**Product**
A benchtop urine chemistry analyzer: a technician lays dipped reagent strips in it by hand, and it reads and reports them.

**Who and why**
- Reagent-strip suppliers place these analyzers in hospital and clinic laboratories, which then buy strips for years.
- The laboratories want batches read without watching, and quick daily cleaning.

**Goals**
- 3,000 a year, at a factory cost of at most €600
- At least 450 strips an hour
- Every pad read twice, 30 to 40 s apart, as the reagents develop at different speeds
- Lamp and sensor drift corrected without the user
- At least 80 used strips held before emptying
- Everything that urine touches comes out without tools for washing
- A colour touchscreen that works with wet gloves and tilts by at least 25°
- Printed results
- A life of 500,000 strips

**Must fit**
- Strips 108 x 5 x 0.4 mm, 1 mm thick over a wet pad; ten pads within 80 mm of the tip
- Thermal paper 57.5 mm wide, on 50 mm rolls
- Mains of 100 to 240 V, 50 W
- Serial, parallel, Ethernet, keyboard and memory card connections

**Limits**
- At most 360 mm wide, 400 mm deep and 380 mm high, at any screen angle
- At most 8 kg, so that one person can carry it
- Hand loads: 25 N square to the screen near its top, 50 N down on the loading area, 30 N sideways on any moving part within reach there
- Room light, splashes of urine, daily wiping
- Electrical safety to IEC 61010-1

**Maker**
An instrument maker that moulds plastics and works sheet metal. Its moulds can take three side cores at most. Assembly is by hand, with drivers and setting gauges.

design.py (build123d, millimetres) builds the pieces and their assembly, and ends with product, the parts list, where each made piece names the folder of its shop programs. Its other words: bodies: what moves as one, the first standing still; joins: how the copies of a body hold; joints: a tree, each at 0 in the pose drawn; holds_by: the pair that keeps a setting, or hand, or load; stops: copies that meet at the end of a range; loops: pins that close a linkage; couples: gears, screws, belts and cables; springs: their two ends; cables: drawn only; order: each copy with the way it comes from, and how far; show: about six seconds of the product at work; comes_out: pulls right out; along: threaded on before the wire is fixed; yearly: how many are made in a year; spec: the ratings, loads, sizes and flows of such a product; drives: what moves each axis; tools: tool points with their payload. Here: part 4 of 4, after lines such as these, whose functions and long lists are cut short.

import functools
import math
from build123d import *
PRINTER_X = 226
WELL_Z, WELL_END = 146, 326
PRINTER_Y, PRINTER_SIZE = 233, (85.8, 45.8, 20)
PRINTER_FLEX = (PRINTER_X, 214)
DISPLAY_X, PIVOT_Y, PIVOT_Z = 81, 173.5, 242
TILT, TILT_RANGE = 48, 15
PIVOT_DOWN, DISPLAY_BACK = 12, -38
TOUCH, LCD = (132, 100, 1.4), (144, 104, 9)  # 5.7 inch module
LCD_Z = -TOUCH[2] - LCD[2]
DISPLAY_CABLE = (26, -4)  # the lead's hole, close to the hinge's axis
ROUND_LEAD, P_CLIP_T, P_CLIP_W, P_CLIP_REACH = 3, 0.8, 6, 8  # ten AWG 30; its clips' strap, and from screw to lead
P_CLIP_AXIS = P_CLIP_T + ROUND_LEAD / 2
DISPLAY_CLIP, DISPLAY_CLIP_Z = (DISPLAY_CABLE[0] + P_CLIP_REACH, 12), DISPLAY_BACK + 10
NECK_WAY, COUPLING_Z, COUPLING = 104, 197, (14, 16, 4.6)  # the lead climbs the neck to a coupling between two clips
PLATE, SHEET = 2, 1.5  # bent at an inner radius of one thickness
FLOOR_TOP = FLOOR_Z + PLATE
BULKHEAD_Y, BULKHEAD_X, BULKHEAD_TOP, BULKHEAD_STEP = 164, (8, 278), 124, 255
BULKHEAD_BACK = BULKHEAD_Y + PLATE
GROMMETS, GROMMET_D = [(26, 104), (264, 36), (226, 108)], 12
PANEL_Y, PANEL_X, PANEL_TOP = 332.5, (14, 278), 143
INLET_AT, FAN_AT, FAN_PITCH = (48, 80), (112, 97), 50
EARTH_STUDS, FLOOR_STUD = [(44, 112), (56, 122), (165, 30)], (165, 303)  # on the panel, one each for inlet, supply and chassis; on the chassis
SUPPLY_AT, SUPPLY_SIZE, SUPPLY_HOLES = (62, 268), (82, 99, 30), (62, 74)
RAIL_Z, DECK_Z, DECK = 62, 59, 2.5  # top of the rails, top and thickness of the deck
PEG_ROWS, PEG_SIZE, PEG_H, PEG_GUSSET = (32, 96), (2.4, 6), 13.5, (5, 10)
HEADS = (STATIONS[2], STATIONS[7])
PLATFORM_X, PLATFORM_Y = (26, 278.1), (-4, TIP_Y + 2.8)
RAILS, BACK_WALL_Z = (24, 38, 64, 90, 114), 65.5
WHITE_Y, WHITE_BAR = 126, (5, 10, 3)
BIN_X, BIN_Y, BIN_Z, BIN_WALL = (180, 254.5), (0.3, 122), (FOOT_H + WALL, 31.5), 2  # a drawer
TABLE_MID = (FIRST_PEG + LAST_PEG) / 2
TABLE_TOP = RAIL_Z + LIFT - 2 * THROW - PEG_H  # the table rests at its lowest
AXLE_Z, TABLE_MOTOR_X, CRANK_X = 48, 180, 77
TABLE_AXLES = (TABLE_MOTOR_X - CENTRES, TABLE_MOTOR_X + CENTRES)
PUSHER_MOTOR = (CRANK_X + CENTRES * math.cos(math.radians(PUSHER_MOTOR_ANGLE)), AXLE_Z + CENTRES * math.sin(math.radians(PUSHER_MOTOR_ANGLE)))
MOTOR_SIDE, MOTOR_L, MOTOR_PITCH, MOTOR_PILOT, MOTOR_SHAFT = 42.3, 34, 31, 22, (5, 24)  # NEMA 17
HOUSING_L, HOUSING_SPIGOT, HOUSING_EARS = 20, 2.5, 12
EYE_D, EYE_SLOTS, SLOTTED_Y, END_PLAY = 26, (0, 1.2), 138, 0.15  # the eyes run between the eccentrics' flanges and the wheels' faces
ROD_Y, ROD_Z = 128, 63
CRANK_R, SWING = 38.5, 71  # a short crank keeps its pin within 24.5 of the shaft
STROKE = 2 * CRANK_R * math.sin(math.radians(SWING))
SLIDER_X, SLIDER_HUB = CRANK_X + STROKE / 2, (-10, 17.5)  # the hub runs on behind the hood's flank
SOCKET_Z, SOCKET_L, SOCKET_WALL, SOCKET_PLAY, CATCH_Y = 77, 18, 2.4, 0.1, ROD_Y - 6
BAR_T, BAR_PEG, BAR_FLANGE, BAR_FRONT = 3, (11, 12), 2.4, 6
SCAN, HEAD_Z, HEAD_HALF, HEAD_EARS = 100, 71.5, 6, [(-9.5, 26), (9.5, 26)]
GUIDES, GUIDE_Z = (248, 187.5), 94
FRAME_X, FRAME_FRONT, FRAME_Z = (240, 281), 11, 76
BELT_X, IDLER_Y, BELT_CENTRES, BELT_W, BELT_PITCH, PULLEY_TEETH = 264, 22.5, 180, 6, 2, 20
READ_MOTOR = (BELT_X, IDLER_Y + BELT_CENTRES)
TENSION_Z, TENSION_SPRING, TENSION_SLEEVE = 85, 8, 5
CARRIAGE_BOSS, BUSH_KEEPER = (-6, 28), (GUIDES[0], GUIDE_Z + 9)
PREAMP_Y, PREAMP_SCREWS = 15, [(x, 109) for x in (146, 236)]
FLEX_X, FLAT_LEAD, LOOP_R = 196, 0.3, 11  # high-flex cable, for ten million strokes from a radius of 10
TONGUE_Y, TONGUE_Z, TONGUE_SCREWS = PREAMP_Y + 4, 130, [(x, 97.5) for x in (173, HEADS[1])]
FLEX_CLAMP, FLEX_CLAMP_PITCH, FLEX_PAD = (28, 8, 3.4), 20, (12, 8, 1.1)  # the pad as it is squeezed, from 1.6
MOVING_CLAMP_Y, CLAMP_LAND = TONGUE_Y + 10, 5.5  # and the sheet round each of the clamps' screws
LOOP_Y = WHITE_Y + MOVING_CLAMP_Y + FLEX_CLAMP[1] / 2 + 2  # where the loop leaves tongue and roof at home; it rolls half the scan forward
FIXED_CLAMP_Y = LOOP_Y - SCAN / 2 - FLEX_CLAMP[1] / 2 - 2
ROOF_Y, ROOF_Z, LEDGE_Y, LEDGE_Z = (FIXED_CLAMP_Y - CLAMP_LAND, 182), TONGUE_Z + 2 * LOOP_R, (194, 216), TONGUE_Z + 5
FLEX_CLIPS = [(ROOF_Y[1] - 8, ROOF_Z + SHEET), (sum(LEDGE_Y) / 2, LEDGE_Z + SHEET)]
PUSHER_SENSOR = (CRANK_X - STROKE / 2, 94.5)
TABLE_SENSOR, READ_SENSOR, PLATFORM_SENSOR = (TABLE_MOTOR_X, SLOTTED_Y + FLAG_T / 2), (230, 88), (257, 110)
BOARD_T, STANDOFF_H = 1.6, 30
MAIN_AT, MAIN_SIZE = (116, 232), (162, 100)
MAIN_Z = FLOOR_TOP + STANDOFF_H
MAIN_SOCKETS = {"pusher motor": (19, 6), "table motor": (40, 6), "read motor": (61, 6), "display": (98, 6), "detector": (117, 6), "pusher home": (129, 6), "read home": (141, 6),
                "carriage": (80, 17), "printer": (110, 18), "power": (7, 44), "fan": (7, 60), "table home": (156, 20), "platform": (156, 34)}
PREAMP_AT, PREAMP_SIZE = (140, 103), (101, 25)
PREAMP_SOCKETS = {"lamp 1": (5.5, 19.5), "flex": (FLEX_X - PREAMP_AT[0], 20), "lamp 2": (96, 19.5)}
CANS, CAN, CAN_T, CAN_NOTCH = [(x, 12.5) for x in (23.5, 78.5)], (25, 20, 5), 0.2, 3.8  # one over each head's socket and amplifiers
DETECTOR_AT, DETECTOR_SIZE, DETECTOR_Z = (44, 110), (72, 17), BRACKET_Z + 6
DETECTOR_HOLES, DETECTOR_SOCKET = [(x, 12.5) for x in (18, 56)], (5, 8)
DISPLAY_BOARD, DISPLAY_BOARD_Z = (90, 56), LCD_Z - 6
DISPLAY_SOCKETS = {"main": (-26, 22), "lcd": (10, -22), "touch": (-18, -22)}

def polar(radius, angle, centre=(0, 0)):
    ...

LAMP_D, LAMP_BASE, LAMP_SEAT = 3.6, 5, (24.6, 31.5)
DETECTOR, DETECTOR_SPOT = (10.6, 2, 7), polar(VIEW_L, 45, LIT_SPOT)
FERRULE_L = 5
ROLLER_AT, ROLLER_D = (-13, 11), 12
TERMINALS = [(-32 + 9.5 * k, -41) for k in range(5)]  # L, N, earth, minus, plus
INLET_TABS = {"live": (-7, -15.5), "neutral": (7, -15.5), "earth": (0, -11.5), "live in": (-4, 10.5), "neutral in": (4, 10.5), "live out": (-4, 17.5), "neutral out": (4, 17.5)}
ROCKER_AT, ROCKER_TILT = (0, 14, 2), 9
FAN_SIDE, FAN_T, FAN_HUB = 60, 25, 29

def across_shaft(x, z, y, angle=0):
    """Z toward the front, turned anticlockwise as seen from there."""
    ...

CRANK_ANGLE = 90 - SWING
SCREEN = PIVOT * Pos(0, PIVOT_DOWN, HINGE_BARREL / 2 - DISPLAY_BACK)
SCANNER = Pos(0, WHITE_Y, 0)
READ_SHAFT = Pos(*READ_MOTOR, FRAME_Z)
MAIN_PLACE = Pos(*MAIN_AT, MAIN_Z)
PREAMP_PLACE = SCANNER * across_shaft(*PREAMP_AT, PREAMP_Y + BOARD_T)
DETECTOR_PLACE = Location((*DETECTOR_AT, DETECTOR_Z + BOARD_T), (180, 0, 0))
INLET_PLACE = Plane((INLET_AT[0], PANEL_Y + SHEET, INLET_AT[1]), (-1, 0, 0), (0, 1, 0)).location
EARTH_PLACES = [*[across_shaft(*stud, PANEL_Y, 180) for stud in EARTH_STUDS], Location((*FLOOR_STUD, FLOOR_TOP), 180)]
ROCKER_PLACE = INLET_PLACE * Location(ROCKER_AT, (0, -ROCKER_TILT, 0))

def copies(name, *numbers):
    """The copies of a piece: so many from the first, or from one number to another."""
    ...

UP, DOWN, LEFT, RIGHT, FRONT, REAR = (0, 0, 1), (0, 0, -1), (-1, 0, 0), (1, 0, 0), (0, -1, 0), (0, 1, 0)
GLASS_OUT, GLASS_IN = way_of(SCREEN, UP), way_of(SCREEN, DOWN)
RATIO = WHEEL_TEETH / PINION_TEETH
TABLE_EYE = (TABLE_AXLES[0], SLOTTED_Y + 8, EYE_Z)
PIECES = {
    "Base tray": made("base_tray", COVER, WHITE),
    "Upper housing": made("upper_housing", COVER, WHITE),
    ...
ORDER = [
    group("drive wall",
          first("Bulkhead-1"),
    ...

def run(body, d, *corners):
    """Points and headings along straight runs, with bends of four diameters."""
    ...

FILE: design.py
def cable(d, colour, **runs):
    return {"d": d, "finish": f"{colour} plastic", "through": [point for body, corners in runs.items() for point in run(body, d, *corners)]}


def flat_cable(ways, colour, **runs):
    # Drawn by its two outer cores; the pitch is 1 mm, across X
    return [cable(FLAT_LEAD, colour, **{body: [(x + side * (ways - 1) / 2, y, z) for x, y, z in corners] for body, corners in runs.items()}) for side in (-1, 1)]


def on(place, *points):
    return [tuple((place * Pos(*point)).position) for point in points]


def drop(socket, z, height=6, pin=(0, 0)):
    """Down from z into a socket of the main board."""
    return on(MAIN_PLACE * Pos(*MAIN_SOCKETS[socket]), (*pin, z - MAIN_Z), (*pin, BOARD_T + height))


def motor_lead(place, reach):
    return on(place, *[(0, MOTOR_SIDE / 2 + out, 4.5 - MOTOR_L) for out in (5, 5 + reach)])


def through_grommet(number, side, *ys):
    return [(GROMMETS[number][0] + side, y, GROMMETS[number][1]) for y in ys]


def inlet_tab(name, reach):
    return on(INLET_PLACE, (*INLET_TABS[name], -32), (*INLET_TABS[name], -32 - reach))


def supply_terminal(number, z):
    return on(Pos(*SUPPLY_AT, FLOOR_TOP), (*TERMINALS[number], z - FLOOR_TOP), (*TERMINALS[number], 19.5))


def earth_lug(number, reach):
    return on(EARTH_PLACES[number], (14, 0, 2), (14 + reach, 0, 2))


def preamp_socket(name):
    return on(PREAMP_PLACE, (*PREAMP_SOCKETS[name], BOARD_T + PREAMP_Y), (*PREAMP_SOCKETS[name], BOARD_T + 3.6))


def display_socket(name, y, z):
    """In the screen's axes: from y, along the display board into the socket's mouth."""
    across, along = DISPLAY_SOCKETS[name]
    return on(SCREEN, (-across, y, z), (-across, along - 2.5, z))


def carriage_core(x):
    """One core of the reader's flat cable. It keeps its x from socket to socket, so the two sockets have their nets in the same order along X."""
    (_, roof), (_, ledge) = [(y, z + 2.1) for y, z in FLEX_CLIPS]
    low, high, nose, board = TONGUE_Z + FLAT_LEAD / 2, ROOF_Z - FLAT_LEAD / 2, ROOF_Y[0] - 5, WHITE_Y + PREAMP_Y - 1
    socket_y = MAIN_AT[1] + MAIN_SOCKETS["carriage"][1]
    fixed = [(socket_y, MAIN_Z + BOARD_T + 5), (socket_y, 100), (LEDGE_Y[1] + 4, ledge), (LEDGE_Y[0], ledge), (ROOF_Y[1] + 2, roof),
             (130, roof), (nose, high + 6.5), (nose, high), (FIXED_CLAMP_Y + FLEX_CLAMP[1] / 2, high)]
    loop = [["frame", [x, *[round(v, 2) for v in polar((high - low) / 2, at, (LOOP_Y, (high + low) / 2))]], [0, *[round(v, 3) for v in polar(1, at - 90)]]] for at in range(90, -91, -45)]
    moving = [(WHITE_Y + MOVING_CLAMP_Y + FLEX_CLAMP[1] / 2, low), (board, low), (board, PREAMP_AT[1] + PREAMP_SOCKETS["flex"][1] + 3)]
    before, after = (run(body, FLAT_LEAD, *[(x, y, z) for y, z in corners]) for body, corners in (("frame", fixed), ("carriage", moving)))
    return {"d": FLAT_LEAD, "finish": "white plastic", "through": before + loop + after}


def head_lead(x, can):
    """From the photodiodes' case, over the carriage's plate and through the can's notch to its socket."""
    notch = (can[0] + CAN[0] / 2, can[1])
    return [*on(SCANNER * across_shaft(x, HEAD_Z, 0) * Location(DETECTOR_SPOT, -45), (0, FERRULE_L, 0), (0, FERRULE_L + 5, 0)),
            *on(PREAMP_PLACE, *[(notch[0] + out, notch[1], BOARD_T + up) for out, up in ((10, 20.5), (10, 2.3), (-6.5, 2.3))])]


MAINS, MOTOR_LEAD, THIN_LEAD, SCREENED_LEAD = 2.2, 2.6, 1.6, 2  # 0.75 mm2; 4 x AWG 26; one AWG 24 or up to five AWG 30; five AWG 32 in a braid
SOCKET_LEVEL = DISPLAY_BOARD_Z - BOARD_T - 2
DETECTOR_LEAD_Z = DETECTOR_Z - 2
SENSOR_WAY_Z = 96
NECK_LEAD_Y, DISPLAY_WAY = BULKHEAD_BACK + PLATE + P_CLIP_AXIS, (198, 104)
CLIPPED_Z = DISPLAY_CLIP_Z + 2 * P_CLIP_T - P_CLIP_AXIS

# Ways of the leads. Each ends in a keyed plug or an insulated terminal, and is tied to its neighbours; plugs and ties aren't drawn
CABLES = [
    *[cable(MAINS, colour, frame=inlet_tab(core, 14) + inlet_tab(f"{core} in", 14)[::-1]) for core, colour in (("live", "brown"), ("neutral", "blue"))],
    cable(MAINS, "brown", frame=[*inlet_tab("live out", 34), (40, 250, 88), *supply_terminal(0, 70)]),
    cable(MAINS, "blue", frame=[*inlet_tab("neutral out", 24), (44, 250, 76), *supply_terminal(1, 62)]),
    cable(MAINS, "green", frame=[*inlet_tab("earth", 28), (18, 274, 80), (18, 300, EARTH_STUDS[0][1]), *earth_lug(0, 12)[::-1]]),
    cable(MAINS, "green", frame=[*earth_lug(1, 12), (30, 290, EARTH_STUDS[1][1]), *supply_terminal(2, 92)]),
    cable(MAINS, "green", frame=[*earth_lug(2, 12), *earth_lug(3, 12)[::-1]]),
    cable(MAINS, "black", frame=supply_terminal(3, 74)[::-1] + drop("power", 74, 10, (0, 2))),
    cable(MAINS, "red", frame=supply_terminal(4, 70)[::-1] + drop("power", 70, 10, (0, -2))),
    *[cable(THIN_LEAD, colour, frame=[(FAN_AT[0] - FAN_SIDE / 2, PANEL_Y - 4, z), (72, PANEL_Y - 4, z), (72, 294, z), *drop("fan", z - 10, pin=pin)]) for colour, z, pin in (("red", 76, (0, -1)), ("black", 80, (0, 1)))],
    cable(MOTOR_LEAD, "black", frame=motor_lead(across_shaft(*PUSHER_MOTOR, BULKHEAD_BACK), 14) + drop("pusher motor", 82, 7)),
    cable(MOTOR_LEAD, "black", frame=motor_lead(across_shaft(TABLE_MOTOR_X, AXLE_Z, BULKHEAD_BACK), 12) + drop("table motor", 86, 7)),
    cable(MOTOR_LEAD, "black", frame=[*motor_lead(READ_SHAFT * Rot(0, 0, 90), 14), (206, 216, 70), *drop("read motor", 70, 7)]),
    cable(THIN_LEAD, "grey", frame=[*on(DETECTOR_PLACE, (DETECTOR_SOCKET[0] - 2.5, -DETECTOR_SOCKET[1], BOARD_T + 2)), (20, DETECTOR_AT[1] + DETECTOR_SOCKET[1], DETECTOR_LEAD_Z), (20, 136, DETECTOR_LEAD_Z),
                                    *through_grommet(0, -1.6, 152, 180), (24, 214, SENSOR_WAY_Z), (233, 214, SENSOR_WAY_Z), *drop("detector", 85)]),
    cable(THIN_LEAD, "grey", frame=[(PUSHER_SENSOR[0] - 3.15, BULKHEAD_Y - 9, PUSHER_SENSOR[1] + 4), *through_grommet(0, 1.6, BULKHEAD_Y - 9, 180), (28, 210, SENSOR_WAY_Z), (245, 210, SENSOR_WAY_Z), *drop("pusher home", 85)]),
    cable(THIN_LEAD, "grey", frame=[(GROMMETS[2][0], BULKHEAD_Y - 9, READ_SENSOR[1] + 3.15), *through_grommet(2, 0, BULKHEAD_Y - 9, 200), (257, 222, GROMMETS[2][1]), *drop("read home", 85)]),
    cable(THIN_LEAD, "grey", frame=[(TABLE_SENSOR[0] + 3.15, TABLE_SENSOR[1] + 4, 21), (248, TABLE_SENSOR[1] + 4, 21), *through_grommet(1, -1.6, 150, 228), (262, 228, 68), *drop("table home", 68)]),
    cable(THIN_LEAD, "grey", frame=[(PLATFORM_SENSOR[0] + 4, PLATFORM_SENSOR[1] + 3.15, 70), (PLATFORM_SENSOR[0] + 4, 145, 70), *through_grommet(1, 1.6, 145, 228), (266, 228, 73), *drop("platform", 73)]),
    *flat_cable(20, "white", frame=[(*PRINTER_FLEX, WELL_Z), (*PRINTER_FLEX, 128), (PRINTER_X, 300, 108), (PRINTER_X, 300, 84), *drop("printer", 84, 5)]),  # slack to unplug the printer above its well
    # The carriage's ten-way cable is drawn by its two outer cores, and its loop as it lies at home
    *[carriage_core(FLEX_X + side * 4.5) for side in (-1, 1)],
    *[cable(THIN_LEAD, "white", carriage=[(x, WHITE_Y, HEAD_Z + LAMP_SEAT[1] + 2.75), *preamp_socket(f"lamp {k}")]) for k, x in enumerate(HEADS, 1)],
    *[cable(SCREENED_LEAD, "grey", carriage=head_lead(x, can)) for x, can in zip(HEADS, CANS)],
    # The display's lead has no slack inside the housing and stays 100 mm from the fan; the display unplugs at the coupling in the shroud
    cable(ROUND_LEAD, "black", frame=[*drop("display", DISPLAY_WAY[1])[::-1], (MAIN_AT[0] + MAIN_SOCKETS["display"][0], *DISPLAY_WAY), (NECK_WAY, *DISPLAY_WAY),
                                      (NECK_WAY, NECK_LEAD_Y, 128), (NECK_WAY, NECK_LEAD_Y, COUPLING_Z - COUPLING[1] / 2)]),
    # Its upper part bows between the clips on neck and display, which takes up the tilt; a loop behind the second clip lets the display be opened
    cable(ROUND_LEAD, "black", frame=[(NECK_WAY, NECK_LEAD_Y, COUPLING_Z + COUPLING[1] / 2), (NECK_WAY, NECK_LEAD_Y, 221), (NECK_WAY + 2, 181, 234)],
          display=on(SCREEN, (*DISPLAY_CABLE, DISPLAY_BACK - 1), (DISPLAY_CABLE[0], DISPLAY_CLIP[1] - 8, CLIPPED_Z), (DISPLAY_CABLE[0], 36, CLIPPED_Z), (54, 36, CLIPPED_Z + 3), (54, 0, SOCKET_LEVEL))
          + display_socket("main", 0, SOCKET_LEVEL)),
    *flat_cable(10, "orange", display=on(SCREEN, (-DISPLAY_SOCKETS["lcd"][0], 3 - LCD[1] / 2, LCD_Z)) + display_socket("lcd", 3 - LCD[1] / 2, SOCKET_LEVEL + 1)),
    *flat_cable(4, "orange", display=on(SCREEN, *[(-DISPLAY_SOCKETS["touch"][0], y - TOUCH[1] / 2, -TOUCH[2] / 2) for y in (0, -6)]) + display_socket("touch", -6 - TOUCH[1] / 2, SOCKET_LEVEL + 1)),
]

product = {
    "name": "Benchtop urine chemistry analyzer",
    "yearly": 3000,
    "pieces": PIECES,
    "bodies": {
        "frame": ["Base tray-1"],
        "pusher crank": ["Crank shaft-1", "Gear wheel-1", "Drive pin-1", "Pusher crank-1", "Crank pin-1", *copies("Shaft clip", 2)],
        "pusher rotor": ["Motor shaft-1", "Pinion-1", "Pinion keeper-1"],
        "slider": ["Slide arm-1", "Push bar-1"],
        "table crank": ["Crank shaft-2", "Gear wheel-2", "Drive pin-2", "Eccentric-1", *copies("Shaft clip", 3, 4)],
        "second crank": ["Crank shaft-3", "Gear wheel-3", "Drive pin-3", "Eccentric-2", *copies("Shaft clip", 5, 6)],
        "table rotor": ["Motor shaft-2", "Pinion-2", "Pinion keeper-2"],
        "table": ["Slotted plate-1", "Table carrier-1", *copies("Carrier screw", 4), "Moving table-1"],
        "carriage": ["Carriage-1", *copies("Bush", 7, 8), *copies("Bush screw", 2), *copies("Readhead body", 2), *copies("Readhead lid", 2), *copies("Lamp", 2), *copies("Photodiode array", 2),
                     *copies("Readhead screw", 4), "Preamplifier board-1", *copies("Preamplifier screw", 2), *copies("Screen can", 2),
                     "Cable tongue-1", *copies("Tongue screw", 2), "Cable clamp-1", "Clamp pad-1", *copies("Clamp screw", 2)],
        "read rotor": ["Motor shaft-3", "Pulley-1", "Pulley set screw-1"],
        "idler": ["Idler-1"],
        "display": ["Hinge moving leaf-1", "Display bezel-1", "Display back-1", "Display gasket-1", "Touch panel-1", "LCD-1", "LCD plate-1", "Display board-1", *copies("Clinch standoff", 3, 6),
                    *copies("Hinge nut", 2), *copies("Leaf screw", 2), *copies("LCD screw", 4), *copies("Display screw", 4), *copies("Board screw", 4), "Lead clip-3", "Display clip screw-1"],
        "printer roller": ["Printer roller-1"],
        "fan rotor": ["Fan rotor-1"],
        "rocker": ["Mains switch rocker-1"],
        "drawer": ["Waste bin-1", "Bin liner-1"],
    },
    "joins": [
        *[[foot, "Base tray-1", "glue"] for foot in copies("Foot", 4)],
        *[[f"Bush-{k + 1}", f"Bearing housing-{k % 3 + 1}", "press"] for k in range(6)],
        *[[bush, "Carriage-1", "press"] for bush in copies("Bush", 7, 8)],
        *[[f"Pinion-{k}", f"Motor shaft-{k}", "press"] for k in (1, 2)],
        *[[f"{name}-{k}", f"Gear wheel-{k}", "press"] for name in ("Crank shaft", "Drive pin") for k in (1, 2, 3)],
        *[[hub, f"Crank shaft-{k}", "press"] for k, hub in enumerate(["Pusher crank-1", *copies("Eccentric", 2)], 1)],
        *[[f"Pinion keeper-{k}", f"Motor shaft-{k}", "press"] for k in (1, 2)],
        *[[bar, "Fixed platform-1", "glue"] for bar in copies("Calibration bar", 2)],  # solvent cement, as the platform is washed daily
        *[[nut, "Display neck-1", "press"] for nut in copies("Clinch nut", 4) + copies("Clinch nut", 6, 7) + copies("Neck nut", 2)],
        *[[standoff, "Pusher bracket-1", "press"] for standoff in copies("Clinch standoff", 2)],
        *[[standoff, "LCD plate-1", "press"] for standoff in copies("Clinch standoff", 3, 6)],
        *[[stud, "Rear panel-1", "press"] for stud in copies("Earth stud", 3)],
        *[[grommet, "Bulkhead-1", "snap"] for grommet in copies("Grommet", 3)],
        ["Fixed platform-1", "Platform arm-1", "snap"], ["Push bar-1", "Slide arm-1", "snap"],  # detents with ramps both ways, which a hand pulls out
        ["Touch panel-1", "LCD-1", "glue"], ["Display gasket-1", "Display bezel-1", "glue"], ["Display coupling-1", "Display neck-1", "glue"],  # by their adhesive backs
        *[join for k in (1, 2) for join in ([f"Flat cable clip-{k}", "Cable guide-1", "glue"], [f"Clamp pad-{k}", f"Cable clamp-{k}", "glue"])],  # likewise
        *[[can, "Preamplifier board-1", "solder"] for can in copies("Screen can", 2)],
        ["Crank pin-1", "Pusher crank-1", "press"], ["Clinch nut-5", "Idler bracket-1", "press"], ["Earth stud-4", "Chassis floor-1", "press"],
        ["Holddown plate-1", "Fixed platform-1", "snap"], ["Moving table-1", "Table carrier-1", "snap"], ["Mains inlet-1", "Rear panel-1", "snap"],
        ["Printer cover-1", "Upper housing-1", "rests"], ["Paper roll-1", "Upper housing-1", "rests"], ["Bin liner-1", "Waste bin-1", "rests"],
    ],
    "joints": [
        {"name": "pusher", "type": "hinge", "on": "frame", "moves": "pusher crank", "at": [CRANK_X, BULKHEAD_BACK + HOUSING_L / 2, AXLE_Z], "axis": FRONT, "range": [0, 2 * SWING]},
        {"name": "pusher rotor", "type": "hinge", "on": "frame", "moves": "pusher rotor", "at": [PUSHER_MOTOR[0], BULKHEAD_BACK + MOTOR_L / 2, PUSHER_MOTOR[1]], "axis": FRONT},
        {"name": "push bar", "type": "slide", "on": "frame", "moves": "slider", "at": [SLIDER_X, ROD_Y, ROD_Z], "axis": RIGHT, "range": [-STROKE, 0]},
        {"name": "table", "type": "hinge", "on": "frame", "moves": "table crank", "at": [TABLE_AXLES[0], BULKHEAD_BACK + HOUSING_L / 2, AXLE_Z], "axis": REAR},
        {"name": "table rotor", "type": "hinge", "on": "frame", "moves": "table rotor", "at": [TABLE_MOTOR_X, BULKHEAD_BACK + MOTOR_L / 2, AXLE_Z], "axis": REAR},
        {"name": "second crank", "type": "hinge", "on": "frame", "moves": "second crank", "at": [TABLE_AXLES[1], BULKHEAD_BACK + HOUSING_L / 2, AXLE_Z], "axis": REAR},
        {"name": "table eye", "type": "hinge", "on": "table crank", "moves": "table", "at": TABLE_EYE, "axis": REAR},
        {"name": "scan", "type": "slide", "on": "frame", "moves": "carriage", "at": [GUIDES[0], WHITE_Y + sum(CARRIAGE_BOSS) / 2, GUIDE_Z], "axis": REAR, "range": [-SCAN, 0]},
        {"name": "read rotor", "type": "hinge", "on": "frame", "moves": "read rotor", "at": [*READ_MOTOR, FRAME_Z], "axis": UP},
        {"name": "idler", "type": "hinge", "on": "frame", "moves": "idler", "at": [BELT_X, IDLER_Y, GUIDE_Z], "axis": UP},
        {"name": "tilt", "type": "hinge", "on": "frame", "moves": "display", "at": [DISPLAY_X, PIVOT_Y, PIVOT_Z], "axis": RIGHT, "range": [-TILT_RANGE, TILT_RANGE], "holds_by": ["Hinge moving leaf-1", "Hinge fixed leaf-1"]},
        {"name": "paper feed", "type": "hinge", "on": "frame", "moves": "printer roller", "at": [PRINTER_X, PRINTER_Y + ROLLER_AT[0], WELL_Z + ROLLER_AT[1]], "axis": RIGHT},
        {"name": "fan", "type": "hinge", "on": "frame", "moves": "fan rotor", "at": [FAN_AT[0], PANEL_Y - FAN_T / 2, FAN_AT[1]], "axis": REAR},
        {"name": "mains switch", "type": "hinge", "on": "frame", "moves": "rocker", "at": tuple(ROCKER_PLACE.position), "axis": UP, "range": [0, 2 * ROCKER_TILT], "holds_by": ["Mains switch rocker-1", "Mains inlet-1"]},
        # The liner holds 155 cm3; the processor counts the strips and asks for it to be emptied after a hundred
        {"name": "waste drawer", "type": "slide", "on": "frame", "moves": "drawer", "at": [sum(BIN_X) / 2, sum(BIN_Y) / 2, BIN_Z[0]], "axis": FRONT, "range": [0, BIN_Y[1]], "comes_out": True},
    ],
    "stops": [{"joint": "tilt", "at": side * TILT_RANGE, "between": ["Display back-1", "Display neck-1"]} for side in (-1, 1)]
             + [{"joint": "waste drawer", "at": 0, "between": ["Waste bin-1", "Base tray-1"]}],
    # The spring pulls the belt to 7.5 N a run before the idler's screws are tightened; its own screw seats on the sleeve
    "springs": [{"copy": "Tension spring-1", "from": ["frame", [BELT_X, FRAME_FRONT, TENSION_Z]], "to": ["frame", [BELT_X, FRAME_FRONT - TENSION_SPRING, TENSION_Z]]}],
    "loops": [
        {"between": ["slider", "pusher crank"], "type": "slot", "at": [SLIDER_X, SLOTTED_Y - 3, polar(CRANK_R, CRANK_ANGLE, (CRANK_X, AXLE_Z))[1]], "axis": FRONT, "along": UP},
        {"between": ["table", "second crank"], "type": "slot", "at": [TABLE_AXLES[1], *TABLE_EYE[1:]], "axis": REAR, "along": RIGHT},
    ],
    "couples": [
        {"follows": "pusher rotor", "drive": "pusher", "ratio": -RATIO, "between": ["Pinion-1", "Gear wheel-1"]},
        {"follows": "table rotor", "drive": "table", "ratio": -RATIO, "between": ["Pinion-2", "Gear wheel-2"]},
        {"follows": "second crank", "drive": "table rotor", "ratio": -1 / RATIO, "between": ["Gear wheel-3", "Pinion-2"]},
        {"follows": "read rotor", "drive": "scan", "ratio": -360 / (PULLEY_TEETH * BELT_PITCH), "between": ["Pulley-1", "Carriage-1"], "belt": "Belt-1"},
        {"follows": "idler", "drive": "read rotor", "between": ["Idler-1", "Pulley-1"], "belt": "Belt-1"},
    ],
    "drives": [  # at 1 A each stepper gives 0.2 N m: through 5 to 1 gears of 90%, or on a pulley of 6.4 mm radius
        {"joint": "pusher", "by": ["Motor-1", "Motor shaft-1"], "rated": 0.55, "peak": 0.9, "speed": 130},
        {"joint": "table", "by": ["Motor-2", "Motor shaft-2"], "rated": 0.55, "peak": 0.9, "speed": 180},
        {"joint": "scan", "by": ["Motor-3", "Motor shaft-3"], "rated": 20, "peak": 26, "speed": 80},
        # The roller draws paper off the loose roll and out of the slot; the paper between them isn't drawn
        {"joint": "paper feed", "by": ["Printer-1", "Printer roller-1"], "rated": 0.005, "peak": 0.01, "speed": 760},
        {"joint": "fan", "by": ["Fan-1", "Fan rotor-1"], "rated": 0.002, "peak": 0.004, "speed": 21000},
    ],
    "tools": [
        {"on": "Push bar-1", "at": [SLIDER_X + BAR_T / 2, RAILS[2], RAIL_Z + 0.3], "payload_kg": 0.001},
        {"on": "Moving table-1", "at": [TABLE_MID, sum(PEG_ROWS) / 2, TABLE_TOP], "payload_kg": 0.009},
    ],
    # Rails and what they feed:
    #   Mains, 100 to 240 V: inlet, 2 A fuse, two-pole switch, supply. The switch cuts every drive; the analyzer has no stop button.
    #   Earth: the inlet, the supply and the chassis each have a wire to a stud of their own on the rear panel, under a lock washer and a nut.
    #   24 V 2.2 A from the supply, 1.7 A used, behind a 2 A fuse: three TMC2226 at 1 A rms (pusher, table and read motors, each on a four-core lead), the fan and both converters.
    #     The table's driver reports a stall to the processor, which stops it.
    #   5 V 3 A from the TPS5430, 2 A used, on only while lines are printed: print head and DRV8847 of the paper feed (flat cable).
    #   5 V 3 A from the LM2596, 1.9 A used: preamplifier and the lamps' 4.5 V regulator (flat cable), LCD and touch panel (display lead) and keyboard port, each behind a 0.75 A fuse, and the AMS1117.
    #   3.3 V 0.8 A from the AMS1117: processor, ports, the four optical switches and the strip detector (each on its own lead). A CR1220 cell keeps the clock.
    "cables": CABLES,
    "order": ORDER,
    "show": [
        {"move": {"pusher": 2 * SWING, "tilt": TILT_RANGE / 2}, "seconds": 1.1}, {"move": {"pusher": 0}, "seconds": 1.1}, {"move": {"table": 360}, "seconds": 2},
        {"move": {"scan": -SCAN}, "seconds": 1.25}, {"move": {"scan": 0, "paper feed": 720, "tilt": 0}, "seconds": 1.25},
    ],
    # The lamps' temperature is an estimate at their seats: 0.6 W through 80 K/W
    "spec": {"grams": 7200, "size": [322, 357, 333], "volts": 230, "watts": 50, "hot": {"Lamp-1": 80, "Lamp-2": 80},
             "work": [{"drive": "pusher", "by": "motor", "out": "push bar", "travel": 70, "newtons": 2, "rated": 550}],
             "loads": [{"on": "Push bar-1", "newtons": 30, "way": RIGHT, "at": [SLIDER_X, BAR_FRONT + 4, SOCKET_Z]},
                       {"on": "Fixed platform-1", "newtons": 50, "way": DOWN, "at": [PLATFORM_X[0] + 15, RAILS[2], RAIL_Z]},
                       {"on": "Display bezel-1", "newtons": 25, "way": GLASS_IN, "at": on(SCREEN, (0, 62, 3))[0]}]},
}
